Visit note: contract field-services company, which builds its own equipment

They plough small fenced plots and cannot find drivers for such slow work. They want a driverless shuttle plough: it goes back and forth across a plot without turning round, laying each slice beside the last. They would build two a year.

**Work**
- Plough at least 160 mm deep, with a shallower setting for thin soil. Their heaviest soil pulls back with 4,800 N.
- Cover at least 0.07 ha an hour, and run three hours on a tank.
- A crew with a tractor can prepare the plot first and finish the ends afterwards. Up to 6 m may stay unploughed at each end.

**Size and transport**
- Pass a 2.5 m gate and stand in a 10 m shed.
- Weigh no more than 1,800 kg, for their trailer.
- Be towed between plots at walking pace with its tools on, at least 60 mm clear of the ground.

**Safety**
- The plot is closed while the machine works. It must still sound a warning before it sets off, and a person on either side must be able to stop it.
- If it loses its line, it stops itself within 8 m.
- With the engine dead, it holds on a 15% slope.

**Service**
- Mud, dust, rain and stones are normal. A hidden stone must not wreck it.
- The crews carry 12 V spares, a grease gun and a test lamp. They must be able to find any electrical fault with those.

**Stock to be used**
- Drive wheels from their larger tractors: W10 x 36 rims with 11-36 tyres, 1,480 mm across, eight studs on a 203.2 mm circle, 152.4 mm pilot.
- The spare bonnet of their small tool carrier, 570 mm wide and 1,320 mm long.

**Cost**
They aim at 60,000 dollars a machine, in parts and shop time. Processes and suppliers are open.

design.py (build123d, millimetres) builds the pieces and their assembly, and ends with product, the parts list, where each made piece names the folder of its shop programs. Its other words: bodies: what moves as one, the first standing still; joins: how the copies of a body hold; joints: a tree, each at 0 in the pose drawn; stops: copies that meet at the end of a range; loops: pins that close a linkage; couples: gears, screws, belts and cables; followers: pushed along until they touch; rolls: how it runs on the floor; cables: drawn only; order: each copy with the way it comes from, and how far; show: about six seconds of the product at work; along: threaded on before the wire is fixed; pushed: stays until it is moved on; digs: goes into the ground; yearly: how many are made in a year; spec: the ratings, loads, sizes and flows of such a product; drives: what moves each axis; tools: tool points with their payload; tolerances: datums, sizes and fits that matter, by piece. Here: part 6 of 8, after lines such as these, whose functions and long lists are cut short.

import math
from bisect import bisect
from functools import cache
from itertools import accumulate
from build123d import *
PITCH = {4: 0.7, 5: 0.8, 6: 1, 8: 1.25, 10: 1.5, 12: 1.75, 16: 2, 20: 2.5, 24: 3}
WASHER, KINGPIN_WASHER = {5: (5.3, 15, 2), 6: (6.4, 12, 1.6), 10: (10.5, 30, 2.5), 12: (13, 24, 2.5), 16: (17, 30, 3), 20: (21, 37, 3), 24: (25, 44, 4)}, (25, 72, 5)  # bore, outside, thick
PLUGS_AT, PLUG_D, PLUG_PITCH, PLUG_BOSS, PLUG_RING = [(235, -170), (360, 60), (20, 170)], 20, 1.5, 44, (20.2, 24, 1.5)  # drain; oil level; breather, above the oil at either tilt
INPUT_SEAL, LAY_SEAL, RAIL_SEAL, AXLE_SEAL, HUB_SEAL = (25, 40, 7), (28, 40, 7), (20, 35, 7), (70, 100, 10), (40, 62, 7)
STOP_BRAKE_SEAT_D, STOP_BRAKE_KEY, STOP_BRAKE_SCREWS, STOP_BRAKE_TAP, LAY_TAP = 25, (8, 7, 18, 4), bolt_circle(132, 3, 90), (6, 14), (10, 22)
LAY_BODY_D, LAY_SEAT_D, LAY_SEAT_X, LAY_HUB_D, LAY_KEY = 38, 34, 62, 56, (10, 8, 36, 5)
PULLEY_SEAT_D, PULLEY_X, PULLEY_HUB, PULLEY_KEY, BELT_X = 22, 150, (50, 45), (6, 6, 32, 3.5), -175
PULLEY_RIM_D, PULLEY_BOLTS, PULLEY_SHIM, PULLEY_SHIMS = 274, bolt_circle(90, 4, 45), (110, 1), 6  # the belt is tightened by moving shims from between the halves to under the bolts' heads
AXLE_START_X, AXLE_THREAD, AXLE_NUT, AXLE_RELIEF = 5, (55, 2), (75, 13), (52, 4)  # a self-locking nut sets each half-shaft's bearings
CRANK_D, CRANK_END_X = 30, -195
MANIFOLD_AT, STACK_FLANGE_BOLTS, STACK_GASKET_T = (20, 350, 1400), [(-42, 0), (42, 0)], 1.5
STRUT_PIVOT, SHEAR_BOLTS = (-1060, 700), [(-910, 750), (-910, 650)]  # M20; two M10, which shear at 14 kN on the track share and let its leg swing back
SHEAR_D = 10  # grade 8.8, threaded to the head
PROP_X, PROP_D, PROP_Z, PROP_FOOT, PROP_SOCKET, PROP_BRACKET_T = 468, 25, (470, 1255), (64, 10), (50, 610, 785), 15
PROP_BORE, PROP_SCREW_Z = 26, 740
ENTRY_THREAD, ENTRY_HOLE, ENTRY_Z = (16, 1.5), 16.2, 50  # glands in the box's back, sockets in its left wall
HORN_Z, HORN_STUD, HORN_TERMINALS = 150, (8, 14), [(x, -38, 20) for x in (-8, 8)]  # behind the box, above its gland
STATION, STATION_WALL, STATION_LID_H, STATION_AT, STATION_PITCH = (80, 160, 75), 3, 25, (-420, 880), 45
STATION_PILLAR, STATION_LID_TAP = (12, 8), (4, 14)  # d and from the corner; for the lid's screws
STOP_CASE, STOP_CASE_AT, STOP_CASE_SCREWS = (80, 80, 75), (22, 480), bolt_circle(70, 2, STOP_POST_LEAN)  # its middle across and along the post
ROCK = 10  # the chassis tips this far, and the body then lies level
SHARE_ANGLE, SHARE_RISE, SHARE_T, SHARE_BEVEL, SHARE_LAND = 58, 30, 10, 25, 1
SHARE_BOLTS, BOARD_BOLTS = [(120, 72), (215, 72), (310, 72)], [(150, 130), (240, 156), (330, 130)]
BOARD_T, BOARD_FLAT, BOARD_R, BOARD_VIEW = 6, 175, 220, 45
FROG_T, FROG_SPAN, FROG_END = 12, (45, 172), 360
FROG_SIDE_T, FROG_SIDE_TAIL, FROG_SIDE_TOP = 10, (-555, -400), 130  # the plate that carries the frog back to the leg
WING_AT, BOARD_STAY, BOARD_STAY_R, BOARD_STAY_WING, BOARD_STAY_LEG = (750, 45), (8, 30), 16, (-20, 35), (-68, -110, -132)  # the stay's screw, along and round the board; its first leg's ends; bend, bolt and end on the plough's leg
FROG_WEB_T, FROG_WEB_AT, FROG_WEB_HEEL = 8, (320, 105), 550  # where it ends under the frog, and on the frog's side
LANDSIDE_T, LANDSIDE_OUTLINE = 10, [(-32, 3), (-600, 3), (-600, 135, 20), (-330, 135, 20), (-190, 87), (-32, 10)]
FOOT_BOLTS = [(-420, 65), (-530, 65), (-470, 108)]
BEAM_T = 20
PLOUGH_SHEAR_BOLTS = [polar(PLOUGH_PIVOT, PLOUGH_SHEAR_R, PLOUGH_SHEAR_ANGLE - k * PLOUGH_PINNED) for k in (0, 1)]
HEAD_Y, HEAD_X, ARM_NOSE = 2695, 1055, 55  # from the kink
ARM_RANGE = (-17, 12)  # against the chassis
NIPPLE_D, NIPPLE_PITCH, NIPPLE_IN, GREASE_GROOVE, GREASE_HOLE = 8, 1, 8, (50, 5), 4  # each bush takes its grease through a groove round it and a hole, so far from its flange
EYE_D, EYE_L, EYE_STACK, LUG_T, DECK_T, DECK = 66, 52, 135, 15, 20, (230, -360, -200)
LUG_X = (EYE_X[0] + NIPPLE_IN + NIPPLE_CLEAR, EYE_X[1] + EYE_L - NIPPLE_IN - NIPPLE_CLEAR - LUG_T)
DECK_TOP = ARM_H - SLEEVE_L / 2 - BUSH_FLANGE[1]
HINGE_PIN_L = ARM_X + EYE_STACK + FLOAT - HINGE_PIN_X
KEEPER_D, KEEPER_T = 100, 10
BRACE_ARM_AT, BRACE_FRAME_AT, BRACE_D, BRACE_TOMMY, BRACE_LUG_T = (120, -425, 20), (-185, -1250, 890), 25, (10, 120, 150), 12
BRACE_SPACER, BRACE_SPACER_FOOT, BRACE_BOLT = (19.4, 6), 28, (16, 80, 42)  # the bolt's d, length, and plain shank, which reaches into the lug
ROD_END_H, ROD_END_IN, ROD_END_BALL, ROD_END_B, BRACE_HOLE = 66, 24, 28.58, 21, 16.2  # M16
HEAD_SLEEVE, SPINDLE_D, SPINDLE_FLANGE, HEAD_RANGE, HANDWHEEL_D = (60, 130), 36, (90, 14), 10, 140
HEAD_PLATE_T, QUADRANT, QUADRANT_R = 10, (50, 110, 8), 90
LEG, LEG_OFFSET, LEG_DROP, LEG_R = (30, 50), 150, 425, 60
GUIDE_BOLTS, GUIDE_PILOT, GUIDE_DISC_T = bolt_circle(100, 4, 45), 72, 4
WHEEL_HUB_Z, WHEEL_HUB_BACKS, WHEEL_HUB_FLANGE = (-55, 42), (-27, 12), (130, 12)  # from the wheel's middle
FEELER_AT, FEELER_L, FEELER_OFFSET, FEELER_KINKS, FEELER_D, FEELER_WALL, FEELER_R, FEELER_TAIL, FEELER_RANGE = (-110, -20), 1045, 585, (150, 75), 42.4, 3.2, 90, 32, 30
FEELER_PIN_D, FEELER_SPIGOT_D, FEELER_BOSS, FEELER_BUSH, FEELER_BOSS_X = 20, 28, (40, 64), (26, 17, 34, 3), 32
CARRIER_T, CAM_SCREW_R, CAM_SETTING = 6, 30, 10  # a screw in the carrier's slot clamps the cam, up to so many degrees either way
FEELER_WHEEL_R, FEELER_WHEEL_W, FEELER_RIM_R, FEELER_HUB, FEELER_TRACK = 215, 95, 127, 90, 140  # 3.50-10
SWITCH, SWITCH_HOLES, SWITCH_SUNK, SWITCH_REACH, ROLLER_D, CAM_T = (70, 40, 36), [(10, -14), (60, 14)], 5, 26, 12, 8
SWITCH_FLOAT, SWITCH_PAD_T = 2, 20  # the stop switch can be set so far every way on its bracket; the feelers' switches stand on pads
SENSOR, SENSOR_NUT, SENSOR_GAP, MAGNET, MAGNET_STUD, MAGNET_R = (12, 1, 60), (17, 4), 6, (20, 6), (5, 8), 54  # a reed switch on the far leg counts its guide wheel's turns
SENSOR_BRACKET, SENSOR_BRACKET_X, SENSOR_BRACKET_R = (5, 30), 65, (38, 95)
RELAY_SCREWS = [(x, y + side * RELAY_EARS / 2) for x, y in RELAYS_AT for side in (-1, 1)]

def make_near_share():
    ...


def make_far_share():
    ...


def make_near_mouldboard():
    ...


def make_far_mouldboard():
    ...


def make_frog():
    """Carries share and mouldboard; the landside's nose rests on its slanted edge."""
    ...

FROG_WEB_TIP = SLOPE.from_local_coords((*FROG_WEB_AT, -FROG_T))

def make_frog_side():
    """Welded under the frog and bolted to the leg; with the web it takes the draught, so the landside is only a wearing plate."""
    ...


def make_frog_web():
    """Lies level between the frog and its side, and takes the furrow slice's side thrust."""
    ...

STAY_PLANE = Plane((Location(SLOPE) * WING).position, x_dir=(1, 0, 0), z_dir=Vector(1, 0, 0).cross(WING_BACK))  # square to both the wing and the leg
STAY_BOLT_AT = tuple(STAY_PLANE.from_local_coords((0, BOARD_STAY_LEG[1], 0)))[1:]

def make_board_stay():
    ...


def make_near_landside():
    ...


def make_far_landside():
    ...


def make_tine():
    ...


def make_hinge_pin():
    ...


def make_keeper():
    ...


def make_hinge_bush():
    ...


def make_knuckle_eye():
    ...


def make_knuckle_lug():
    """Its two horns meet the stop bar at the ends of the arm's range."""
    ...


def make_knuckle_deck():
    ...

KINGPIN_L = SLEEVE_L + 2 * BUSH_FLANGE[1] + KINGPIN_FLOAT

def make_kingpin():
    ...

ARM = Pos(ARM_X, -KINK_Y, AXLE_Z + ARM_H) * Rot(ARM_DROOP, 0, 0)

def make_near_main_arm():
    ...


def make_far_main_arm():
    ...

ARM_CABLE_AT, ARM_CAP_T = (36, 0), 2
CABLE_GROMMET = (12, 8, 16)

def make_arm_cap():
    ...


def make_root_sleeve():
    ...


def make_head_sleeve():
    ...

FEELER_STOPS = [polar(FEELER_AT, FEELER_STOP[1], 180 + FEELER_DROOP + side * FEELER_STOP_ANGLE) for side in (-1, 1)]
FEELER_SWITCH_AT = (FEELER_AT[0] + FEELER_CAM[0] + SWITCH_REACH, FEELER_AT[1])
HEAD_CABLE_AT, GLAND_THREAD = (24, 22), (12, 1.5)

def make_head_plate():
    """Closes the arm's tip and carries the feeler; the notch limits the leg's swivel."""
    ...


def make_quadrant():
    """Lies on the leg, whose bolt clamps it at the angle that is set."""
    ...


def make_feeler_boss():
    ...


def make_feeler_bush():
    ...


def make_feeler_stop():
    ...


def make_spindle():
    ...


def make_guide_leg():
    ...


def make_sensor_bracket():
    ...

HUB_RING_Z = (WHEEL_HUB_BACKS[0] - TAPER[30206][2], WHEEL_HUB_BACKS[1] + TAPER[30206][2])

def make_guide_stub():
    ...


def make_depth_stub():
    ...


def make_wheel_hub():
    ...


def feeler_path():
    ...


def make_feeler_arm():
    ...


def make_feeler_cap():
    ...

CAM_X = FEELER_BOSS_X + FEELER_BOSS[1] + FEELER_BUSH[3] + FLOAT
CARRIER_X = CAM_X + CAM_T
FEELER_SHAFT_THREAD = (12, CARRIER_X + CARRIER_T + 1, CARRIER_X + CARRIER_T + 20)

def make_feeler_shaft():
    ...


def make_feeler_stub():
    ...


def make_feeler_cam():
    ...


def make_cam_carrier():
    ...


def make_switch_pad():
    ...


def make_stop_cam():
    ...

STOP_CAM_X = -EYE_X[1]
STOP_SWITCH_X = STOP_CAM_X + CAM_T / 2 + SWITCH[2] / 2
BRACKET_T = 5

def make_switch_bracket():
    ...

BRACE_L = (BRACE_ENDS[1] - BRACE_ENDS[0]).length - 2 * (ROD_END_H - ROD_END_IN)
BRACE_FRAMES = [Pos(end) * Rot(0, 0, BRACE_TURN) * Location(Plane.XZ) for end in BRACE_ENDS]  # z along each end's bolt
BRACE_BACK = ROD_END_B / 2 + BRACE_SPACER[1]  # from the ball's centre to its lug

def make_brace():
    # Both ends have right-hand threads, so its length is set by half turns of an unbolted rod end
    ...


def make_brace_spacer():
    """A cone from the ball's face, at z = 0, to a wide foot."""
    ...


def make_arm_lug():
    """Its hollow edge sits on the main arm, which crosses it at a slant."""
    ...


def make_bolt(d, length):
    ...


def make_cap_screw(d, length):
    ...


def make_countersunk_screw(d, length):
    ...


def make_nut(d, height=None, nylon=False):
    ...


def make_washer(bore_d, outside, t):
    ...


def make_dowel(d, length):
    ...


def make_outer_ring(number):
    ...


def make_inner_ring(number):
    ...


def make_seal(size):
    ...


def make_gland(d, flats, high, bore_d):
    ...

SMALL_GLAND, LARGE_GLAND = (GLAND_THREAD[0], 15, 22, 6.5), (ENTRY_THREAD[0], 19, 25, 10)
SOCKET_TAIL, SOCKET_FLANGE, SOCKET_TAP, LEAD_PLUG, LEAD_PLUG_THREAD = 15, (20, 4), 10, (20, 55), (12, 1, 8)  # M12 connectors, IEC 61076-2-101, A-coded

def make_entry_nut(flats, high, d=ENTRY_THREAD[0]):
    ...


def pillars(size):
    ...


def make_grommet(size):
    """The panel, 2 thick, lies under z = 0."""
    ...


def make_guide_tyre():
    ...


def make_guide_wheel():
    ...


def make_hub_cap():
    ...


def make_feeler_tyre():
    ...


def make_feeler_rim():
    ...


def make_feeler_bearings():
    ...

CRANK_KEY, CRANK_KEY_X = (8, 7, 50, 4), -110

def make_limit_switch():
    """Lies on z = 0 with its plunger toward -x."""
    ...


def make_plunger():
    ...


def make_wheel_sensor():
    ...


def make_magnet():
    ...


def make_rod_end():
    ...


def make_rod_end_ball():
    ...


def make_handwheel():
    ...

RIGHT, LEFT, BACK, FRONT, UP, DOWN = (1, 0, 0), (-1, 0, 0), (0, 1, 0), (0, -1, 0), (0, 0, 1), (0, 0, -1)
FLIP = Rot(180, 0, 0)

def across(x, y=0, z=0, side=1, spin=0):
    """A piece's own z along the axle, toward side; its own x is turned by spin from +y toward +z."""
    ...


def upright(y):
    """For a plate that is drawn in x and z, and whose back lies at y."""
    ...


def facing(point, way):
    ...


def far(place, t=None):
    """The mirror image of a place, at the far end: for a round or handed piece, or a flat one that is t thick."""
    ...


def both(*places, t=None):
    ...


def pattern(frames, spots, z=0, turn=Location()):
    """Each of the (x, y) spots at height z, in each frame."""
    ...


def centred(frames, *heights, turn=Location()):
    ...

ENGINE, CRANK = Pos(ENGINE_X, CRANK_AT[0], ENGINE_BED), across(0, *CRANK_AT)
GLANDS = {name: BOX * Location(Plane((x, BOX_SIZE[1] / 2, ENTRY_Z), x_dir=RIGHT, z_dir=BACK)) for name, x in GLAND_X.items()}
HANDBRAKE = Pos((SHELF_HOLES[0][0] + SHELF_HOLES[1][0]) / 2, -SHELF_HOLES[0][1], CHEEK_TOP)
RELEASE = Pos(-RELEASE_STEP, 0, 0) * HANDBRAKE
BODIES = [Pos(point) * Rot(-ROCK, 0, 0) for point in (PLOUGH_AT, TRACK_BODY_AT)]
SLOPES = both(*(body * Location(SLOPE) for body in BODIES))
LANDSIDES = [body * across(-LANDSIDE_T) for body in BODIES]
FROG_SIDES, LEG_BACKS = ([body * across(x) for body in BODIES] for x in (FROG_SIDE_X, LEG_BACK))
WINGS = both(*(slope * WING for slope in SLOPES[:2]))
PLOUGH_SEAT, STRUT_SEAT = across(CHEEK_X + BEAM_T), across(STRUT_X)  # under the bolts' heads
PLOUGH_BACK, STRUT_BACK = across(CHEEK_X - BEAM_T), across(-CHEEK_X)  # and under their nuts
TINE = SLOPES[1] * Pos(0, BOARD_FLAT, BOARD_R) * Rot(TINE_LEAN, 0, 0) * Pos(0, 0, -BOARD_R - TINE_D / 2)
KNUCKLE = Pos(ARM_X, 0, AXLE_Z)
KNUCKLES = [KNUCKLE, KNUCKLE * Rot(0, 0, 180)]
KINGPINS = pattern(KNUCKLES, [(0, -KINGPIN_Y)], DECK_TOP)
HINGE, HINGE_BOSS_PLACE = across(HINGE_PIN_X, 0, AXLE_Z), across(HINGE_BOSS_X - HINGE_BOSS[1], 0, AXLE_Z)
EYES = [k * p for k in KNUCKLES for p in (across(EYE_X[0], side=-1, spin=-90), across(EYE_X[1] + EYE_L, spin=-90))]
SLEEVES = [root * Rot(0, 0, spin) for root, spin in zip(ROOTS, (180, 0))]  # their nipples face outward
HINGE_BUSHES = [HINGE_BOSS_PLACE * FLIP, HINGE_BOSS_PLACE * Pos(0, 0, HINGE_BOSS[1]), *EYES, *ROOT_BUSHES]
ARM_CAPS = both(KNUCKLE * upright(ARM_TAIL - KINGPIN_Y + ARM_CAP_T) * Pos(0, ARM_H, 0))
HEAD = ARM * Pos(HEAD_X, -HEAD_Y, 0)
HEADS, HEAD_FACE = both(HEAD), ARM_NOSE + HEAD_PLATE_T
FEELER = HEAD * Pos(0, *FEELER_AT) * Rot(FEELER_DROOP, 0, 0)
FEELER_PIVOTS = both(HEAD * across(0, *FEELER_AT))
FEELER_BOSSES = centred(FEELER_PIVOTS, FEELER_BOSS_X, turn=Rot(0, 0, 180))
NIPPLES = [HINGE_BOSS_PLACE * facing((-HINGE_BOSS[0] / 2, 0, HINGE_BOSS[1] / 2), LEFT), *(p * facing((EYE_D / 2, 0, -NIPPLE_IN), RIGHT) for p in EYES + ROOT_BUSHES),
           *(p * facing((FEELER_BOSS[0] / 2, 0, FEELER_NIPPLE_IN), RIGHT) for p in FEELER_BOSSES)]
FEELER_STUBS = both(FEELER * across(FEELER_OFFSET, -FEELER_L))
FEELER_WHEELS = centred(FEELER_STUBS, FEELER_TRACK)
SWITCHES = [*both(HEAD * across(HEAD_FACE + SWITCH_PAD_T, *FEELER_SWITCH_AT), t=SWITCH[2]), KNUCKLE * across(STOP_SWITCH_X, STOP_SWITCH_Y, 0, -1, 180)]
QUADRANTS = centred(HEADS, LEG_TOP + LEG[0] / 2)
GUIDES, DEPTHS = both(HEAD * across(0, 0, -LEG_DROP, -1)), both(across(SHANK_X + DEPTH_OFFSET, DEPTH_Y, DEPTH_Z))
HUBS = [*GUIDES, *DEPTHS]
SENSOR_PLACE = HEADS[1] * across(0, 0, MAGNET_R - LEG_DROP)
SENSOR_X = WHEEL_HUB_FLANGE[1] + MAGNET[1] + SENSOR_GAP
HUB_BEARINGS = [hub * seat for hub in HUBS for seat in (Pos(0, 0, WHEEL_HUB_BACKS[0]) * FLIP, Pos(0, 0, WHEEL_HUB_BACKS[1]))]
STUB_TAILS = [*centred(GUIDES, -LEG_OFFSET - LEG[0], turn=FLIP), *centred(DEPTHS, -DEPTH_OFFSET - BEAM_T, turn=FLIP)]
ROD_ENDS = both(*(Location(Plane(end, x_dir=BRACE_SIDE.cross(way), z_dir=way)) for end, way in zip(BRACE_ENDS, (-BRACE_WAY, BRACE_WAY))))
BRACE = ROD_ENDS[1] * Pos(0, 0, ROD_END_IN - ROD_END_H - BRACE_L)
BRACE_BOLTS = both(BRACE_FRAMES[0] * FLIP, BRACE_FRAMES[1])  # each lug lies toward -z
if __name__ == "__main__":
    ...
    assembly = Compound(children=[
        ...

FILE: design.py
        *[p * make_bolt(SHEAR_D, 55) for p in both(*pattern([PLOUGH_SEAT], PLOUGH_SHEAR_BOLTS), *pattern([STRUT_SEAT], SHEAR_BOLTS, 0, FLIP))],  # Shear bolt
        *[p * make_nut(SHEAR_D, nylon=True) for p in both(*pattern([PLOUGH_BACK], PLOUGH_SHEAR_BOLTS, 0, FLIP), *pattern([STRUT_BACK], SHEAR_BOLTS))],  # Shear nut
        *[p * make_near_landside() for p in LANDSIDES],  # Near landside
        *[far(p) * make_far_landside() for p in LANDSIDES],  # Far landside
        *[p * make_countersunk_screw(12, 60) for p in both(*pattern(LANDSIDES, FOOT_BOLTS, LANDSIDE_T))],  # Landside screw
        *[p * make_nut(12, nylon=True) for p in both(*pattern(FROG_SIDES, FOOT_BOLTS, 0, FLIP))],  # Landside nut
        *[p * make_frog_side() for p in both(*FROG_SIDES, t=FROG_SIDE_T)],  # Frog side
        *[p * make_frog() for p in both(*centred(SLOPES[:2], -FROG_T), t=FROG_T)],  # Frog
        *[p * make_frog_web() for p in both(*centred(BODIES, FROG_WEB_TIP.Z - FROG_WEB_T), t=FROG_WEB_T)],  # Frog web
        *[p * make_near_share() for p in SLOPES[:2]],  # Near share
        *[p * make_far_share() for p in SLOPES[2:]],  # Far share
        *[p * make_countersunk_screw(10, 20) for p in both(*pattern(SLOPES[:2], SHARE_BOLTS, SHARE_T))],  # Share screw
        SLOPES[0] * make_near_mouldboard(),  # Near mouldboard-1
        SLOPES[1] * make_near_mouldboard(),  # Near track board-1
        SLOPES[2] * make_far_mouldboard(),  # Far mouldboard-1
        SLOPES[3] * make_far_mouldboard(),  # Far track board-1
        *[p * make_countersunk_screw(8, 16) for p in both(*pattern(SLOPES[:2], BOARD_BOLTS, BOARD_T))],  # Board screw
        *[p * make_board_stay() for p in both(*(body * Location(STAY_PLANE) for body in BODIES), t=0)],  # Board stay
        *[p * make_countersunk_screw(8, 25) for p in centred(WINGS, BOARD_T)],  # Board stay screw
        *[p * make_nut(8, nylon=True) for p in centred(WINGS, -BOARD_STAY[0], turn=FLIP)],  # Board stay nut
        *[p * make_bolt(10, 40) for p in both(*pattern(LEG_BACKS, [STAY_BOLT_AT], BEAM_T))],  # Leg bolt
        *[p * make_nut(10, nylon=True) for p in both(*pattern(LEG_BACKS, [STAY_BOLT_AT], -BOARD_STAY[0], FLIP))],  # Leg nut
        *[p * make_tine() for p in both(TINE, t=0)],  # Tine
        HINGE * make_hinge_pin(),  # Hinge pin-1
        HINGE * Pos(0, 0, HINGE_PIN_L) * make_keeper(),  # Keeper-1
        HINGE * Pos(0, 0, HINGE_PIN_L + KEEPER_T) * make_bolt(16, 35),  # Keeper bolt-1
        *[p * make_hinge_bush() for p in HINGE_BUSHES],  # Hinge bush
        *[p * make_knuckle_eye() for p in EYES],  # Knuckle eye
        *[k * across(x) * make_knuckle_lug() for k in KNUCKLES for x in LUG_X],  # Knuckle lug
        *[p * make_knuckle_deck() for p in centred(KNUCKLES, DECK_TOP - DECK_T)],  # Knuckle deck
        *[p * make_kingpin() for p in KINGPINS],  # Kingpin
        *[p * make_washer(*KINGPIN_WASHER) for p in centred(KINGPINS, KINGPIN_L)],  # Kingpin washer
        *[p * make_nut(24, nylon=True) for p in centred(KINGPINS, KINGPIN_L + KINGPIN_WASHER[2])],  # Kingpin nut
        KNUCKLE * across(STOP_SWITCH_X) * make_switch_bracket(),  # Switch bracket-1
        KNUCKLE * across(STOP_CAM_X, spin=180) * make_stop_cam(),  # Stop cam-1
        ARM * make_near_main_arm(),  # Near main arm-1
        far(ARM) * make_far_main_arm(),  # Far main arm-1
        *[p * make_root_sleeve() for p in SLEEVES],  # Root sleeve
        *[p * make_arm_cap() for p in ARM_CAPS],  # Arm cap
        *[p * make_grommet(CABLE_GROMMET) for p in pattern(ARM_CAPS, [ARM_CABLE_AT], ARM_CAP_T)],  # Arm grommet
        *[p * make_arm_lug() for p in both(BRACE_FRAMES[0] * Pos(0, 0, BRACE_BACK), t=BRACE_LUG_T)],  # Arm lug
        *[p * make_head_sleeve() for p in HEADS],  # Head sleeve
        *[p * make_head_plate() for p in both(HEAD * across(ARM_NOSE), t=HEAD_PLATE_T)],  # Head plate
        *[p * make_gland(*SMALL_GLAND) for p in both(HEAD * across(HEAD_FACE, *HEAD_CABLE_AT))],  # Head gland
        *[p * make_quadrant() for p in QUADRANTS],  # Quadrant
        *[p * make_bolt(16, 65) for p in pattern(QUADRANTS, [(QUADRANT_R, 0)], -LEG[0], FLIP)],  # Quadrant bolt
        *[p * make_washer(*WASHER[16]) for p in pattern(QUADRANTS, [(QUADRANT_R, 0)], QUADRANT[2])],  # Quadrant washer
        *[p * make_nut(16, nylon=True) for p in pattern(QUADRANTS, [(QUADRANT_R, 0)], QUADRANT[2] + WASHER[16][2])],  # Quadrant nut
        *[p * make_feeler_boss() for p in FEELER_BOSSES],  # Feeler boss
        *[p * make_feeler_bush() for pivot in FEELER_PIVOTS for p in (pivot * Pos(0, 0, FEELER_BOSS_X) * FLIP, pivot * Pos(0, 0, FEELER_BOSS_X + FEELER_BOSS[1]))],  # Feeler bush
        *[p * make_feeler_stop() for p in both(*(HEAD * across(HEAD_FACE, y, z, -1) for y, z in FEELER_STOPS))],  # Feeler stop
        *[p * make_switch_pad() for p in both(HEAD * across(HEAD_FACE, *FEELER_SWITCH_AT), t=SWITCH_PAD_T)],  # Switch pad
        *[p * make_limit_switch() for p in SWITCHES],  # Limit switch
        *[p * make_plunger() for p in SWITCHES],  # Switch plunger
        *[p * make_cap_screw(5, 60) for p in both(*pattern(SWITCHES[:1], SWITCH_HOLES, SWITCH[2] - SWITCH_SUNK))],  # Switch screw
        *[p * make_cap_screw(5, 45) for p in pattern(SWITCHES[2:], SWITCH_HOLES, SWITCH[2] - SWITCH_SUNK)],  # Stop switch screw
        *[p * make_washer(*WASHER[5]) for p in pattern(SWITCHES[2:], SWITCH_HOLES, -BRACKET_T, FLIP)],  # Stop switch washer
        *[p * make_nut(5, nylon=True) for p in pattern(SWITCHES[2:], SWITCH_HOLES, -BRACKET_T - WASHER[5][2], FLIP)],  # Stop switch nut
        *[p * make_brace() for p in both(BRACE)],  # Brace
        *[p * make_dowel(*BRACE_TOMMY[:2]) for p in both(BRACE * facing((-BRACE_TOMMY[1] / 2, 0, BRACE_L - BRACE_TOMMY[2]), RIGHT))],  # Tommy bar
        *[p * make_rod_end() for p in ROD_ENDS],  # Rod end
        *[p * make_nut(16, 8) for p in centred(ROD_ENDS, ROD_END_IN - ROD_END_H)],  # Brace lock nut
        *[p * Rot(90, 0, 0) * make_rod_end_ball() for p in BRACE_BOLTS],  # Rod end ball
        *[p * turn * Pos(0, 0, ROD_END_B / 2) * make_brace_spacer() for p in BRACE_BOLTS for turn in (FLIP, Location())],  # Brace spacer
        *[p * make_bolt(*BRACE_BOLT[:2]) for p in centred(BRACE_BOLTS, BRACE_BACK)],  # Brace bolt
        *[p * make_nut(16, nylon=True) for p in centred(BRACE_BOLTS, -BRACE_BACK - BRACE_LUG_T, turn=FLIP)],  # Brace nut
        *[p * make_spindle() for p in HEADS],  # Spindle
        *[p * make_handwheel() for p in centred(HEADS, HEAD_SLEEVE[1] / 2)],  # Handwheel
        *[p * make_guide_leg() for p in both(HEAD * upright(0), t=0)],  # Guide leg
        far(HEAD * upright(0), 0) * make_sensor_bracket(),  # Sensor bracket-1
        SENSOR_PLACE * Pos(0, 0, SENSOR_X) * make_wheel_sensor(),  # Wheel sensor-1
        *[SENSOR_PLACE * Pos(0, 0, SENSOR_BRACKET_X) * turn * Pos(0, 0, SENSOR_BRACKET[0] / 2) * make_entry_nut(*SENSOR_NUT, SENSOR[0]) for turn in (FLIP, Location())],  # Sensor nut
        GUIDES[1] * Pos(MAGNET_R, 0, -WHEEL_HUB_FLANGE[1]) * FLIP * make_magnet(),  # Wheel magnet-1
        *[p * make_guide_stub() for p in GUIDES],  # Guide stub
        *[p * make_depth_stub() for p in DEPTHS],  # Depth stub
        *[p * make_washer(*WASHER[24]) for p in STUB_TAILS],  # Stub washer
        *[p * make_nut(24, nylon=True) for p in centred(STUB_TAILS, WASHER[24][2])],  # Stub nut
        *[p * make_wheel_hub() for p in HUBS],  # Wheel hub
        *[p * make_outer_ring(30206) for p in HUB_BEARINGS],  # Hub bearing cup
        *[p * make_inner_ring(30206) for p in HUB_BEARINGS],  # Hub bearing cone
        *[p * make_seal(HUB_SEAL) for p in centred(HUBS, WHEEL_HUB_Z[0])],  # Hub seal
        *[p * make_washer(*WASHER[20]) for p in centred(HUBS, HUB_RING_Z[1])],  # Hub washer
        *[p * make_nut(20, nylon=True) for p in centred(HUBS, HUB_RING_Z[1] + WASHER[20][2])],  # Hub nut
        *[p * make_hub_cap() for p in centred(HUBS, WHEEL_HUB_Z[1])],  # Hub cap
        *[p * make_guide_wheel() for p in HUBS],  # Small wheel
        *[p * make_guide_tyre() for p in HUBS],  # Small tyre
        *[p * make_bolt(12, 16) for p in pattern(HUBS, GUIDE_BOLTS, GUIDE_DISC_T)],  # Small wheel bolt
        *[p * make_feeler_arm() for p in both(FEELER, t=0)],  # Feeler arm
        *[p * make_feeler_cap() for p in both(*(FEELER * facing(feeler_path() @ end, (feeler_path() % end) * (2 * end - 1)) for end in (0, 1)))],  # Feeler cap
        *[p * make_feeler_shaft() for p in FEELER_PIVOTS],  # Feeler shaft
        *[p * make_feeler_cam() for p in both(HEAD * across(CAM_X + CAM_T, *FEELER_AT, -1), t=CAM_T)],  # Feeler cam
        *[p * make_cam_carrier() for p in centred(FEELER_PIVOTS, CARRIER_X)],  # Cam carrier
        *[p * make_washer(*WASHER[6]) for p in pattern(FEELER_PIVOTS, [(-CAM_SCREW_R, 0)], CARRIER_X + CARRIER_T)],  # Cam screw washer
        *[p * make_cap_screw(6, 16) for p in pattern(FEELER_PIVOTS, [(-CAM_SCREW_R, 0)], CARRIER_X + CARRIER_T + WASHER[6][2])],  # Cam screw
        *[p * make_washer(*WASHER[12]) for p in centred(FEELER_PIVOTS, CARRIER_X + CARRIER_T)],  # Cam washer
        *[p * make_nut(12, nylon=True) for p in centred(FEELER_PIVOTS, CARRIER_X + CARRIER_T + WASHER[12][2])],  # Cam nut
        *[p * make_feeler_stub() for p in FEELER_STUBS],  # Feeler stub
        *[p * make_feeler_bearings() for p in FEELER_WHEELS],  # Feeler bearings
        *[p * make_feeler_rim() for p in FEELER_WHEELS],  # Feeler wheel
        *[p * make_feeler_tyre() for p in FEELER_WHEELS],  # Feeler tyre
        *[p * make_washer(*WASHER[16]) for p in centred(FEELER_WHEELS, FEELER_HUB / 2)],  # Feeler washer
        *[p * make_nut(16, nylon=True) for p in centred(FEELER_WHEELS, FEELER_HUB / 2 + WASHER[16][2])],  # Feeler nut
    ])


# ================================================================ parts list
DARK, WHITE, GREY, BARE, BLACK = "#26282b paint", "#f2f0e9 paint", "#9b9d9f paint", "ground steel", "black rubber"
MILD, STRONG, SHEET, WEAR = "mild steel S235", "structural steel S355", "steel DC01", "wear steel 450 HB"
GEAR, TOUGH, C45, BRONZE, IRON = "case-hardening steel 16MnCr5", "alloy steel 42CrMo4", "steel C45", "phosphor bronze", "cast iron"
COUNT, PIECES = {}, {}


def made(material, finish, counts):
    for name, count in counts.items():
        COUNT[name], PIECES[name] = count, {"folder": name.lower().replace(" ", "_"), "material": material, "finish": finish}


def standard(size, counts):
    for name, count in counts.items():
        COUNT[name], PIECES[name] = count, {"bought": size}


def bought(sold_as, material, *parts, threads=None):
    """Each part of the unit is (name, count, finish, grams); the threads belong to the first."""
    for name, count, finish, grams in parts:
        COUNT[name], PIECES[name] = count, {"bought": sold_as, "material": material, "finish": finish, "grams": grams}
    if threads:
        PIECES[parts[0][0]]["threads"] = [{"male": male, "d": d, "pitch": pitch, "from": list(start), "to": list(end)} for male, d, pitch, start, end in threads]


made(IRON, DARK, {"Right case": 1, "Left case": 1, "Trumpet": 2})
made(TOUGH, BARE, {"Half shaft": 2, "Hinge pin": 1})
made(TOUGH, WHITE, {"Kingpin": 2, "Feeler shaft": 2})
made(TOUGH, "zinc steel", {"Brace spacer": 8})
made(GEAR, BARE, {"Final gear": 1, "Final shaft": 1, "Third gear": 1, "Third shaft": 1, "Second gear": 1, "Layshaft": 1, "Reverse gear": 1, "Forward gear": 1, "Idler": 1, "Idler pin": 1,
                  "Input shaft": 1, "Reverse pinion": 1, "Forward pinion": 1})
made(BRONZE, "bronze", {"Clutch cone": 2, "Thrust washer": 2, "Hinge bush": 10, "Feeler bush": 4})
made(C45, BARE, {"Shaft spacer": 1, "Shift rail": 1, "Shift fork": 1, "Fork cover": 1, "Guide stub": 2, "Depth stub": 2})
made(C45, DARK, {"Drive hub": 2, "Pulley": 1, "Pulley cheek": 1})
made(C45, WHITE, {"Wheel hub": 4})
made(MILD, "zinc steel", {"Pulley shim": PULLEY_SHIMS, "Pulley washer": 2, "Shift coupling": 1, "Guard stud": 2, "Frame shim": 2, "Gear bearing shim": 2, "Parking stand": 2, "Stand foot": 2, "Relay panel": 1, "Battery frame": 1, "Battery strap": 1, "Feeler cam": 2, "Cam carrier": 2})
made(MILD, DARK, {"Axle cap": 2, "Cheek": 2, "Channel": 4, "Cross tube": 2, "Splice plate": 4, "Scraper stalk": 2, "Scraper tab": 2, "Shelf": 2, "Nose bow": 2, "Tow jaw": 4, "Tow pin": 2, "Frame lug": 2, "Stand bracket": 2,
                  "Stand socket": 2, "Front upright": 2, "Rear upright": 2, "Sill pad": 4, "Right bearer": 1, "Left bearer": 1, "Actuator lug": 2, "Coil bracket": 1, "Outrigger": 2, "Side rail": 1,
                  "Near post": 1, "Far post": 1, "Post pin": 2, "Hoop": 1, "Mast": 1, "Mast strut": 1, "Cable standard": 1, "Standard cap": 1, "Hinge boss": 1, "Stack flange": 1, "Stack": 1,
                  "Silencer": 1, "Silencer end": 2, "Tail pipe": 1, "Stack stay": 1, "Stay pad": 1, "Stay lug": 1, "Right mudguard side": 1, "Left mudguard side": 1, "Post sleeve": 1, "Station bracket": 1, "Stop post": 1, "Box corner": 4})
made(MILD, GREY, {"Scraper": 2, "Lid batten": 2, "Beam handle": 2, "Keeper": 1})
made(MILD, WHITE, {"Tank saddle": 2, "Sill": 1, "Nose rib": 1, "Nose bar": 1, "Upper trim": 1, "Lower trim": 1, "Knuckle eye": 4, "Switch bracket": 1, "Stop cam": 1, "Near main arm": 1, "Far main arm": 1, "Root sleeve": 2,
                   "Arm cap": 2, "Arm lug": 2, "Head sleeve": 2, "Quadrant": 2, "Feeler boss": 2, "Switch pad": 2, "Sensor bracket": 1, "Brace": 2, "Guide leg": 2, "Feeler arm": 2, "Feeler cap": 4})
made(STRONG, WHITE, {"Knuckle lug": 4, "Knuckle deck": 2, "Head plate": 2, "Feeler stop": 4, "Spindle": 2, "Feeler stub": 2})
made(STRONG, DARK, {"Hinge plate": 2, "Stop bar": 1, "Plough beam": 2, "Plough leg": 2, "Strut flange": 2, "Strut": 2, "Shank": 2, "Frog": 4, "Frog side": 4, "Frog web": 4, "Board stay": 4, "Tine": 2})
made(WEAR, GREY, {"Near track board": 1, "Far track board": 1})
made(WEAR, DARK, {"Near share": 2, "Far share": 2, "Near landside": 2, "Far landside": 2, "Near mouldboard": 1, "Far mouldboard": 1})
made(SHEET, WHITE, {"Tank shell": 1, "Tank end": 2, "Grille": 1})
made(SHEET, GREY, {"Right mudguard": 1, "Left mudguard": 1, "Mudguard skirt": 2, "Box lid": 1})
made(SHEET, DARK, {"Belt guard": 1, "Control box": 1})
made(MILD, DARK, {"Mudguard stud": 2})

standard("ISO2338 10x28", {"Case dowel": 2})
standard("ISO2338 6x36", {"Fork pin": 1})
standard("ISO2338 10x120", {"Tommy bar": 2})
standard("ISO2338 16x28", {"Frame dowel": 4})
standard("ISO2338 16x36", {"Trumpet dowel": 4})
standard("ISO4762 M10x30", {"Case screw": 14})
standard("ISO4762 M6x16", {"Cam screw": 2})
standard("ISO4762 M6x75", {"Stop brake screw": 3})
standard("ISO4762 M5x8", {"Relay screw": len(RELAY_SCREWS)})
standard("ISO4762 M4x35", {"Station lid screw": 4})
standard("ISO4762 M5x10", {"Station screw": 4})
standard("ISO4762 M5x60", {"Switch screw": 4})
standard("ISO4762 M5x45", {"Stop switch screw": 2})
standard("ISO4017 M6x8", {"Panel bolt": 4})
standard("ISO4017 M6x10", {"Coil bolt": 4})
standard("ISO4017 M6x12", {"Sill bolt": 4})
standard("ISO4017 M8x16", {"Guard bolt": 4})
standard("ISO4017 M8x20", {"Pulley bolt": 2, "Stack bolt": 2, "Strap bolt": 2, "Stay bolt": 1})
standard("ISO4017 M8x30", {"Pulley cheek bolt": 4})
standard("ISO4017 M8x55", {"Saddle bolt": 4})
standard("ISO4017 M8x60", {"Radiator bolt": 4})
standard("ISO4017 M10x16", {"Brake bolt": 8, "Shelf bolt": 4, "Release bolt": 2})
standard("ISO4017 M10x20", {"Layshaft bolt": 1, "Mudguard stud bolt": 2})
standard("ISO4017 M10x25", {"Mudguard bolt": 4, "Box bolt": 4, "Stand screw": 2})
standard("ISO4017 M10x35", {"Scraper bolt": 2})

standard("ISO4017 M10x40", {"Leg bolt": 4})
standard("ISO4017 M10x45", {"Coupling bolt": 2})
standard("ISO4017 M10x50", {"Actuator bolt": 1})
standard("ISO4017 M10x55", {"Shear bolt": 8})
standard("ISO4017 M10x65", {"Sleeve bolt": 2})
standard("ISO4017 M12x16", {"Small wheel bolt": 16})
standard("ISO4017 M12x30", {"Frame bolt": 8})
standard("ISO4017 M12x35", {"Engine bolt": 4})
standard("ISO4017 M12x40", {"Trumpet bolt": 12})
standard("ISO4017 M12x45", {"Splice bolt": 8})
standard("ISO4017 M16x35", {"Drive wheel bolt": 16, "Keeper bolt": 1})
standard("ISO4017 M16x40", {"Axle cap bolt": 2})
standard("ISO4017 M16x65", {"Quadrant bolt": 2})
standard("ISO4017 M20x50", {"Strut bolt": 2})
standard("ISO4017 M20x70", {"Beam bolt": 2})
standard("ISO10642 M4x10", {"Fork screw": 6})
standard("ISO10642 M8x16", {"Board screw": 12})
standard("ISO10642 M8x25", {"Board stay screw": 4})
standard("ISO10642 M10x20", {"Share screw": 12})
standard("ISO10642 M12x60", {"Landside screw": 12})
standard("TAPPING 4.8x13", {"Lid screw": 4})
standard("ISO4035 M10", {"Stand lock nut": 2})
standard("ISO4035 M16", {"Brace lock nut": 4})
standard("ISO7040 M5", {"Stop switch nut": 2})
standard("ISO7040 M8", {"Radiator nut": 4, "Saddle nut": 4, "Strap nut": 2, "Stay nut": 1, "Horn nut": 1, "Board stay nut": 4})
standard("ISO7040 M10", {"Coupling nut": 2, "Actuator nut": 1, "Mudguard nut": 4, "Box nut": 4, "Leg nut": 4, "Shear nut": 8, "Scraper nut": 2, "Sleeve nut": 2})
standard("ISO7040 M12", {"Splice nut": 8, "Engine nut": 4, "Cam nut": 2, "Landside nut": 12})
standard("ISO7040 M16", {"Brace nut": 4, "Quadrant nut": 2, "Feeler nut": 2})
standard("ISO7040 M20", {"Hub nut": 4, "Beam nut": 4})
standard("ISO7040 M24", {"Kingpin nut": 2, "Stub nut": 4})
standard("ISO7089 M6", {"Cam screw washer": 2})
standard("ISO7089 M12", {"Cam washer": 2})
standard("ISO7089 M16", {"Quadrant washer": 2, "Feeler washer": 2})
standard("ISO7089 M20", {"Hub washer": 4})
standard("ISO7089 M24", {"Stub washer": 4})
standard("GLAND M12", {"Head gland": 2})

PIECES["Feeler shaft"]["threads"] = [{"male": True, "d": 12, "pitch": PITCH[12], "from": [0, 0, FEELER_SHAFT_THREAD[1]], "to": [0, 0, FEELER_SHAFT_THREAD[2]]}]
PIECES["Stand socket"]["threads"] = [{"male": False, "d": 10, "pitch": PITCH[10], "from": [PROP_BORE / 2, 0, PROP_SCREW_Z - PROP_SOCKET[1]], "to": [PROP_SOCKET[0] / 2, 0, PROP_SCREW_Z - PROP_SOCKET[1]]}]
BALL_STEEL = "bearing steel 100Cr6"
bought("tapered roller bearing DIN 720 no. 30211, 55 x 100 x 22.75", BALL_STEEL, ("Axle bearing cup", 4, BARE, 231), ("Axle bearing cone", 4, BARE, 469))
bought("tapered roller bearing DIN 720 no. 32014, 70 x 110 x 25", BALL_STEEL, ("Gear bearing cup", 2, BARE, 280), ("Gear bearing cone", 2, BARE, 560))
bought("tapered roller bearing DIN 720 no. 30208, 40 x 80 x 19.75", BALL_STEEL, ("Final bearing cup", 1, BARE, 139), ("Final bearing cone", 1, BARE, 281))
bought("tapered roller bearing DIN 720 no. 32206, 30 x 62 x 21.25", BALL_STEEL, ("Tail bearing cup", 1, BARE, 95), ("Tail bearing cone", 1, BARE, 195))
bought("tapered roller bearing DIN 720 no. 30205, 25 x 52 x 16.25", BALL_STEEL, ("Input bearing outer ring", 2, BARE, 50), ("Input bearing inner ring", 2, BARE, 100))
bought("tapered roller bearing DIN 720 no. 30206, 30 x 62 x 17.25", BALL_STEEL, ("Shaft bearing cup", 4, BARE, 76), ("Shaft bearing cone", 4, BARE, 154), ("Hub bearing cup", 8, BARE, 76), ("Hub bearing cone", 8, BARE, 154))
bought("deep groove ball bearing 6010 C3, 50 x 80 x 16", BALL_STEEL, ("Shift bearing inner ring", 1, BARE, 75), ("Shift bearing outer ring", 1, BARE, 185))
bought("drawn cup needle bearing HK2016, 20 x 26 x 16", BALL_STEEL, ("Idler bearing", 2, BARE, 19))
bought("drawn cup needle bearing HK3020, 30 x 37 x 20", BALL_STEEL, ("Pinion bearing", 4, BARE, 39))
bought("shim ring DIN 988 42 x 52 x 1", MILD, ("Input bearing shim", 1, BARE, 6))
bought("shim ring DIN 988 50 x 62 x 1", MILD, ("Shaft bearing shim", 2, BARE, 8), ("Final bearing shim", 1, BARE, 8))
bought("self-locking slotted shaft nut GUK M55 x 2, 75 across", C45, ("Axle nut", 2, "zinc steel", 180), threads=[(False, *AXLE_THREAD, (0, 0, 0), (0, 0, AXLE_NUT[1]))])
bought("flat sealing ring DIN 7603 20 x 24 x 1.5, copper, for M20", "copper, annealed", ("Plug ring", 3, "copper", 1.8))
bought("exhaust flange gasket 44, two holes at 84, 1.5 thick", "graphite on steel", ("Stack gasket", 1, "dark grey", 15))
for name, count, size, grams in (("Axle seal", 2, AXLE_SEAL, 75), ("Input seal", 1, INPUT_SEAL, 12), ("Layshaft seal", 1, LAY_SEAL, 10), ("Rail seal", 1, RAIL_SEAL, 10), ("Hub seal", 4, HUB_SEAL, 26)):
    bought("rotary shaft seal {} x {} x {}, type A, nbr".format(*size), "rubber NBR", (name, count, BLACK, grams))
for name, count, size, grams in (("Layshaft key", 2, LAY_KEY, 21), ("Pulley key", 1, PULLEY_KEY, 9), ("Crank key", 1, CRANK_KEY, 21), ("Stop brake key", 1, STOP_BRAKE_KEY, 7)):
    bought("parallel key DIN6885 A {} x {} x {}, steel C45".format(*size), C45, (name, count, BARE, grams))
bought("large washer ISO7093 M24, 72 x 5, zinc steel", MILD, ("Kingpin washer", 2, "zinc steel", 139))
bought("large washer ISO7093 M10, 30 x 2.5, zinc steel", MILD, ("Stand washer", 2, "zinc steel", 12))
bought("hardened washer DIN 6340 M10, 28 x 4", C45, ("Layshaft washer", 1, "blackened steel", 17))
bought("heavy washer DIN 7349 M5, 15 x 2, zinc steel", MILD, ("Stop switch washer", 2, "zinc steel", 2.5))
bought("hexagon bolt with shank ISO 4014 M16 x 80, 8.8, zinc steel", C45, ("Brace bolt", 4, "zinc steel", 160), threads=[(True, 16, PITCH[16], (0, 0, -BRACE_BOLT[2]), (0, 0, -BRACE_BOLT[1]))])
for name, count, sold_as in (("Oil plug", 2, "screw plug DIN910 M20x1.5, steel, hexagon head 19"), ("Breather plug", 1, "filler plug M20x1.5 with breather valve, steel, hexagon head 19")):
    bought(sold_as, MILD, (name, count, "zinc steel", 67), threads=[(True, PLUG_D, PLUG_PITCH, (0, 0, 0), (0, 0, -14))])
bought("straight grease nipple M8 x 1", MILD, ("Grease nipple", len(NIPPLES), "zinc steel", 4), threads=[(True, NIPPLE_D, NIPPLE_PITCH, (0, 0, -5.5), (0, 0, 0))])
bought("rubber grommet for a 12 mm hole, 12 x 8, 2 mm panel", "rubber", ("Arm grommet", 2, BLACK, 1))
PIECES["Arm grommet"]["flexible"] = True
bought("self-adhesive sealing strip 10 x 5, closed-cell EPDM foam", "EPDM foam", ("Lid seal", 1, BLACK, 22))
bought("self-adhesive tapered rubber washer 5 x 20 x 2, EPDM", "rubber EPDM", ("Lid pad", 4, BLACK, 0.5))
for name, count, sold_as, material, look, grams, tail, nut, nut_h in (
        ("Cable gland", len(GLANDS) + 2, "dome-top polyamide cable gland M16 x 1.5 with lock nut, for 4.5 to 10 mm, IP68", "PA6", "black plastic", 6, 8, "Gland nut", 5),
        ("Switch socket", 3, "circular panel socket M12, A-coded, 4 poles, 4 A, IP67", "brass CW617N", "chrome", 18, SOCKET_TAIL, "Switch socket nut", 3),
        ("Station socket", 1, "circular panel socket M12, A-coded, 8 poles, 2 A, IP67", "brass CW617N", "chrome", 18, SOCKET_TAIL, "Station socket nut", 3)):
    bought(sold_as, material, (name, count, look, grams), threads=[(True, *ENTRY_THREAD, (0, 0, 0), (0, 0, -tail))])
    bought(sold_as, material, (nut, count, look, 2), threads=[(False, *ENTRY_THREAD, (0, 0, 0), (0, 0, nut_h))])
for name in ("Switch socket", "Station socket"):
    PIECES[name]["threads"].append({"male": False, "d": LEAD_PLUG_THREAD[0], "pitch": LEAD_PLUG_THREAD[1], "from": [0, 0, SOCKET_FLANGE[1]], "to": [0, 0, SOCKET_FLANGE[1] - SOCKET_TAP]})
for name, count, poles in (("Switch plug", 3, "4 poles, 4 A"), ("Station plug", 1, "8 poles, 2 A")):
    bought(f"circular cable plug M12, A-coded, {poles}, IP67", "PA6", (name, count, "black plastic", 22), threads=[(True, *LEAD_PLUG_THREAD[:2], (0, 0, 0), (0, 0, -LEAD_PLUG_THREAD[2]))])
bought("ball knob with brass insert DIN 319 E40, M10, black", "bakelite", ("Stand knob", 2, "black plastic", 50), threads=[(False, 10, PITCH[10], (0, 0, 0), (0, 0, 20))])
bought("spoked handwheel DIN 950, 140 mm, tapped M20", IRON, ("Handwheel", 2, WHITE, 850), threads=[(False, 20, PITCH[20], (0, 0, 0), (0, 0, 28))])
bought("rod end M16, male, right-hand, bore 16, 23.2 kN", "zinc steel", ("Rod end", 4, "zinc steel", 132), ("Rod end ball", 4, "chrome", 53), threads=[(True, 16, PITCH[16], (0, 0, -ROD_END_H), (0, 0, -26))])
bought("tractor wheel W10 x 36 with tyre 11-36", "rubber NR", ("Right tyre", 1, BLACK, 78000), ("Left tyre", 1, BLACK, 78000))
bought("tractor wheel W10 x 36 with tyre 11-36", MILD, ("Drive wheel", 2, GREY, 56000))
bought("implement wheel 3.50 x 12 with ribbed tyre 5.00-12", "rubber NR", ("Small tyre", 4, BLACK, 5200))
bought("implement wheel 3.50 x 12 with ribbed tyre 5.00-12", MILD, ("Small wheel", 4, GREY, 4600))
bought("barrow wheel 3.50-10 with ball bearings, bore 20", "rubber NR", ("Feeler tyre", 2, BLACK, 2100))
bought("barrow wheel 3.50-10 with ball bearings, bore 20", MILD, ("Feeler wheel", 2, DARK, 1900), ("Feeler bearings", 2, BARE, 280))
bought("wheel hub cap 62, pressed steel", SHEET, ("Hub cap", 4, "zinc steel", 100))
bought("cable-operated brake back plate with shoes, 250 x 44", MILD, ("Brake plate", 2, DARK, 3800))
bought("brake drum 250, eight holes on 203.2", IRON, ("Brake drum", 2, DARK, 5600))
bought("handbrake lever with ratchet", MILD, ("Handbrake base", 1, DARK, 650), ("Handbrake lever", 1, DARK, 550))
bought("handbrake lever with ratchet and switch, 1 NC, 5 A", MILD, ("Release base", 1, DARK, 680), ("Release lever", 1, DARK, 550))
bought("spring-applied brake 32 N m, 12 V 40 W, bore 25, 148 x 64, with flange, dust seal and hand release for a cable", MILD, ("Stop brake", 1, "zinc steel", 5300), ("Stop brake disc", 1, BARE, 420))
ENGINE_NAME = "petrol engine, two-stroke, 2 cylinders, 690 cc, 11 kW at 3000 rpm, water-cooled, with governor, throttle solenoid, water pump, fuel pump and dynamo-starter 12 V 25 A"
OUTLET = Vector(MANIFOLD_AT) - ENGINE.position
bought(ENGINE_NAME, "cast iron and aluminium", ("Engine", 1, DARK, 58000), threads=[(False, 8, PITCH[8], OUTLET + Vector(0, y, 0), OUTLET + Vector(12, y, 0)) for y, _ in STACK_FLANGE_BOLTS])
bought(ENGINE_NAME, TOUGH, ("Crankshaft", 1, BARE, 19000), threads=[(False, 8, PITCH[8], (0, 0, CRANK_END_X + 2), (0, 0, CRANK_END_X + 24))])
bought("dry centrifugal clutch with pulley SPB 180, bore 30, 60 N m", MILD, ("Centrifugal clutch", 1, DARK, 11000))
bought("V-belt XPB 1320", "rubber CR", ("Belt", 1, BLACK, 240))
bought("radiator 330 x 380 with fan motor 12 V 80 W", "brass C260", ("Radiator", 1, "black paint", 8500), ("Fan", 1, "black paint", 450))
bought("oil-bath air cleaner, 40 mm outlet", SHEET, ("Air cleaner", 1, DARK, 2200), ("Air cleaner lid", 1, GREY, 600))
bought("pressed steel bonnet 570 x 1320 with louvres, spare part of the donor tool carrier", SHEET, ("Bonnet", 1, WHITE, 13000))
bought("vented fuel filler 50 with bayonet cap and float gauge", MILD, ("Filler neck", 1, WHITE, 55), ("Filler cap", 1, GREY, 150))
bought("fuel tap with solder spigot 12", "brass CW617N", ("Fuel tap", 1, "brass", 110))
bought("ignition coil 12 V 3 A with bracket", MILD, ("Ignition coil", 2, "black paint", 900))
bought("lead battery 12 V 70 Ah, with central vent for a hose", "lead and PP", ("Battery", 1, "black plastic", 19000))
bought("linear actuator with dc motor 12 V 5 A, 2500 N at 4 mm/s, 50 mm stroke, self-locking, with overload cut-off", "aluminium and steel", ("Shift actuator", 1, "aluminium", 673), ("Shift actuator rod", 1, "chrome", 217))
for name, sold_as in (("Fuse box", "fuse box 12 V, 7 ways on two feeds: 30 A, 30 A and 2 A; 10 A, 10 A, 7.5 A and 7.5 A"), ("Starter relay", "starter relay 12 V 150 A"), ("Voltage regulator", "dynamo regulator with cut-out 12 V 25 A"),
                      ("Latching relay", "latching relay 12 V, two coils, 1 NO 10 A"), ("Reversing relay", "motor reversing relay 12 V, two crossed changeovers 20 A"), ("Dynamo relay", "relay 12 V 20 A"), ("Ignition relay", "relay 12 V 40 A"),
                      ("Delay relay", "on-delay relay 12 V, 3 s, restarted by either edge at its input, two changeovers 10 A"), ("Run relay", "off-delay relay 12 V, 6 s, with control input, three changeovers 10 A"),
                      ("Drop relay", "off-delay relay 12 V, 1.5 s, with control input, one changeover 10 A"), ("Stall relay", "on-delay relay 12 V, 6 s, restarted by either edge at its input, one changeover 10 A")):
    bought(sold_as, MILD, (name, 1, "zinc steel", 280))
bought("latching mushroom stop button 22 mm, 1 NC, 10 A", "PA6", ("Stop button", 2, "red plastic", 35), ("Stop button contacts", 2, "black plastic", 30))
for base, lid, size, holes, grams in (("Control station", "Station lid", STATION, "three 22 mm holes", (125, 80)), ("Stop case", "Stop case lid", STOP_CASE, "one 22 mm hole", (75, 45))):
    sold_as, rim_z = "push-button enclosure {} x {} x {}, {}, IP66".format(*size, holes), size[2] - STATION_LID_H
    bought(sold_as, "PC", (base, 1, "black plastic", grams[0]), (lid, 1, "dark grey plastic", grams[1]), threads=[(False, 4, PITCH[4], (*at, rim_z), (*at, rim_z - STATION_LID_TAP[1])) for at in pillars(size)])
bought("key switch 22 mm, off-run-start, spring return from start, two start contacts, 12 V 10 A", "PA6", ("Key switch", 1, "chrome", 45), ("Key switch contacts", 1, "black plastic", 30))
bought("selector switch 22 mm, 3 positions, spring return to the middle, 2 NO each way, 10 A", "PA6", ("Run switch", 1, "black plastic", 21), ("Run switch contacts", 1, "black plastic", 30))
bought("sealed limit switch with roller plunger, IP67, 10 A; 1 NO closes at 1.5 mm, 1 NC opens at 3 mm", "zinc", ("Limit switch", 3, GREY, 240), ("Switch plunger", 3, "chrome", 25))
SENSOR_NAME = "reed switch M12 x 1 x 60 with two nuts, 1 NO, 0.5 A, IP67"
bought(SENSOR_NAME, "brass CW617N", ("Wheel sensor", 1, "chrome", 30), threads=[(True, *SENSOR[:2], (0, 0, 0), (0, 0, SENSOR[2]))])
bought(SENSOR_NAME, "brass CW617N", ("Sensor nut", 2, "chrome", 4), threads=[(False, *SENSOR[:2], (0, 0, 0), (0, 0, SENSOR_NUT[1]))])
bought("neodymium pot magnet 20 x 6 with stud M5", MILD, ("Wheel magnet", 1, "zinc steel", 15), threads=[(True, MAGNET_STUD[0], PITCH[5], (0, 0, 0), (0, 0, -MAGNET_STUD[1]))])
bought("disc horn 12 V 4 A, 110 dB, 90 across, with stud M8", MILD, ("Horn", 1, "black paint", 300), threads=[(True, HORN_STUD[0], PITCH[8], (0, 0, 0), (0, 0, -HORN_STUD[1]))])


def copies(*names, part=0, of=1):
    """The copies of these pieces, or one equal part of each piece's copies."""
    return [f"{name}-{k + 1}" for name in names for k in range(COUNT[name] * part // of, COUNT[name] * (part + 1) // of)]


def half(k, *names):
    return copies(*names, part=k, of=2)


def quarter(k, *names):
    return copies(*names, part=k, of=4)


# ================================================================ what moves as one
ENDS = list(enumerate(("near", "far")))
KNUCKLE_PIECES = ("Knuckle eye", "Knuckle lug", "Knuckle deck", "Kingpin")
MAIN_ARMS = copies("Near main arm", "Far main arm")
ARM_PIECES = ("Root sleeve", "Arm cap", "Arm lug", "Head sleeve", "Head plate", "Quadrant", "Feeler boss", "Feeler stop")
ON_STUB = ("Stub washer", "Stub nut", "Hub bearing cone", "Hub washer", "Hub nut")
ON_HUB = ("Wheel hub", "Hub bearing cup", "Hub seal", "Hub cap", "Small wheel", "Small tyre", "Small wheel bolt")
ON_BRACE_BOLT = ("Rod end ball", "Brace spacer", "Brace bolt", "Brace nut")


def bushes(k):
    """The pair in the boss, in the near and far knuckle, and in the near and far arm."""
    return copies("Hinge bush", part=k, of=5)


def nipples(k):
    """The pair in the near and far knuckle, in the near and far arm's root, and in the two feeler bosses."""
    return copies("Grease nipple")[1 + 2 * k:3 + 2 * k]


def switch(k, *names):
    return copies(*names, part=k, of=3)


MOVING = {
    "axle": copies("Half shaft", "Axle bearing cone", "Axle nut", "Final gear", "Gear bearing cone", "Drive hub", "Axle cap", "Axle cap bolt", "Brake drum", "Drive wheel", "Right tyre", "Left tyre", "Drive wheel bolt"),
    "final shaft": copies("Final shaft", "Third gear", "Final bearing cone", "Tail bearing cone"),
    "third shaft": copies("Third shaft", "Second gear", "Shaft spacer") + half(0, "Shaft bearing cone"),
    "layshaft": copies("Layshaft", "Layshaft key", "Reverse gear", "Forward gear", "Stop brake key", "Stop brake disc", "Layshaft washer", "Layshaft bolt") + half(1, "Shaft bearing cone"),
    "idler": copies("Idler", "Idler bearing"),
    "reverse pinion": copies("Reverse pinion") + half(0, "Pinion bearing"),
    "forward pinion": copies("Forward pinion") + half(1, "Pinion bearing"),
    "input shaft": copies("Input shaft", "Thrust washer", "Input bearing inner ring", "Pulley key", "Pulley", "Pulley shim", "Pulley cheek", "Pulley cheek bolt") + half(0, "Pulley washer", "Pulley bolt"),
    "cone": copies("Clutch cone", "Shift bearing inner ring"),
    "shifter": copies("Shift rail", "Shift fork", "Shift bearing outer ring", "Fork cover", "Fork screw", "Fork pin", "Shift coupling", "Coupling bolt", "Coupling nut", "Shift actuator rod"),
    "crank": copies("Crankshaft", "Crank key", "Centrifugal clutch") + half(1, "Pulley washer", "Pulley bolt"),
    "fan": copies("Fan"),
    "handbrake": copies("Handbrake lever"),
    "brake release": copies("Release lever"),
    "stop plunger": switch(2, "Switch plunger"),
}
for k, end in ENDS:
    MOVING |= {
        f"{end} stand": half(k, "Parking stand", "Stand foot", "Stand washer", "Stand knob"),
        f"{end} depth wheel": quarter(2 + k, *ON_HUB),
        f"{end} knuckle": half(k, *KNUCKLE_PIECES, "Kingpin washer", "Kingpin nut") + bushes(1 + k) + nipples(k) + (copies("Stop cam") if k else copies("Switch bracket", "Stop switch screw", "Stop switch washer", "Stop switch nut") + switch(2, "Limit switch")),
        f"{end} arm": [MAIN_ARMS[k]] + half(k, *ARM_PIECES, "Arm grommet", "Head gland", "Feeler bush", "Switch pad", "Switch screw") + bushes(3 + k) + nipples(2 + k) + [nipples(4)[k]] + switch(k, "Limit switch") + quarter(2 * k, *ON_BRACE_BOLT),
        f"{end} brace": half(k, "Brace", "Tommy bar", "Rod end", "Brace lock nut"),
        f"{end} leg": half(k, "Spindle", "Handwheel", "Guide leg", "Quadrant bolt", "Quadrant washer", "Quadrant nut", "Guide stub") + quarter(k, *ON_STUB),
        f"{end} guide wheel": quarter(k, *ON_HUB),
        f"{end} feeler": half(k, "Feeler arm", "Feeler cap", "Feeler shaft", "Feeler cam", "Cam carrier", "Cam screw washer", "Cam screw", "Cam washer", "Cam nut", "Feeler stub", "Feeler bearings", "Feeler washer", "Feeler nut"),
        f"{end} feeler wheel": half(k, "Feeler wheel", "Feeler tyre"),
        f"{end} plunger": switch(k, "Switch plunger"),
    }
MOVING["far leg"] += copies("Sensor bracket", "Wheel sensor", "Sensor nut")
MOVING["far guide wheel"] += copies("Wheel magnet")
PIN = copies("Hinge pin", "Keeper", "Keeper bolt")
CHASSIS = [copy for copy in copies(*COUNT) if copy not in PIN and not any(copy in body for body in MOVING.values())]


def way(place, sign=1):
    return [round(v, 6) for v in Plane(place).z_dir * sign]


def spot(place, *offset):
    return [round(v, 3) for v in (place * Pos(*offset)).position]


def joint(name, on, place, kind="hinge", moves=None, axis=None, **more):
    return {"name": name, "type": kind, "on": on, "moves": moves or name, "at": spot(place), "axis": list(axis or way(place)), **more}


PLUNGERS = [place * facing((0, 0, SWITCH[2] / 2), RIGHT) for place in SWITCHES]
STAND_RANGE = [PROP_SOCKET[2] - PROP_Z[1], PROP_SOCKET[1] - PROP_Z[0] - PROP_FOOT[1]]
ARM_FLOAT = [at + ROCK for at in ARM_RANGE]  # with its own end of the chassis raised: from the lower stop to the upper stop
ARM_IN_FURROW, FEELERS_UP = -3.3, {f"{end} feeler": FEELER_RANGE for _, end in ENDS}
ARMS_STILL = {"near arm": 0, "far arm": 0}
LEVERS = [("handbrake", HANDBRAKE, copies("Handbrake lever", "Handbrake base")), ("brake release", RELEASE, copies("Release lever", "Release base"))]
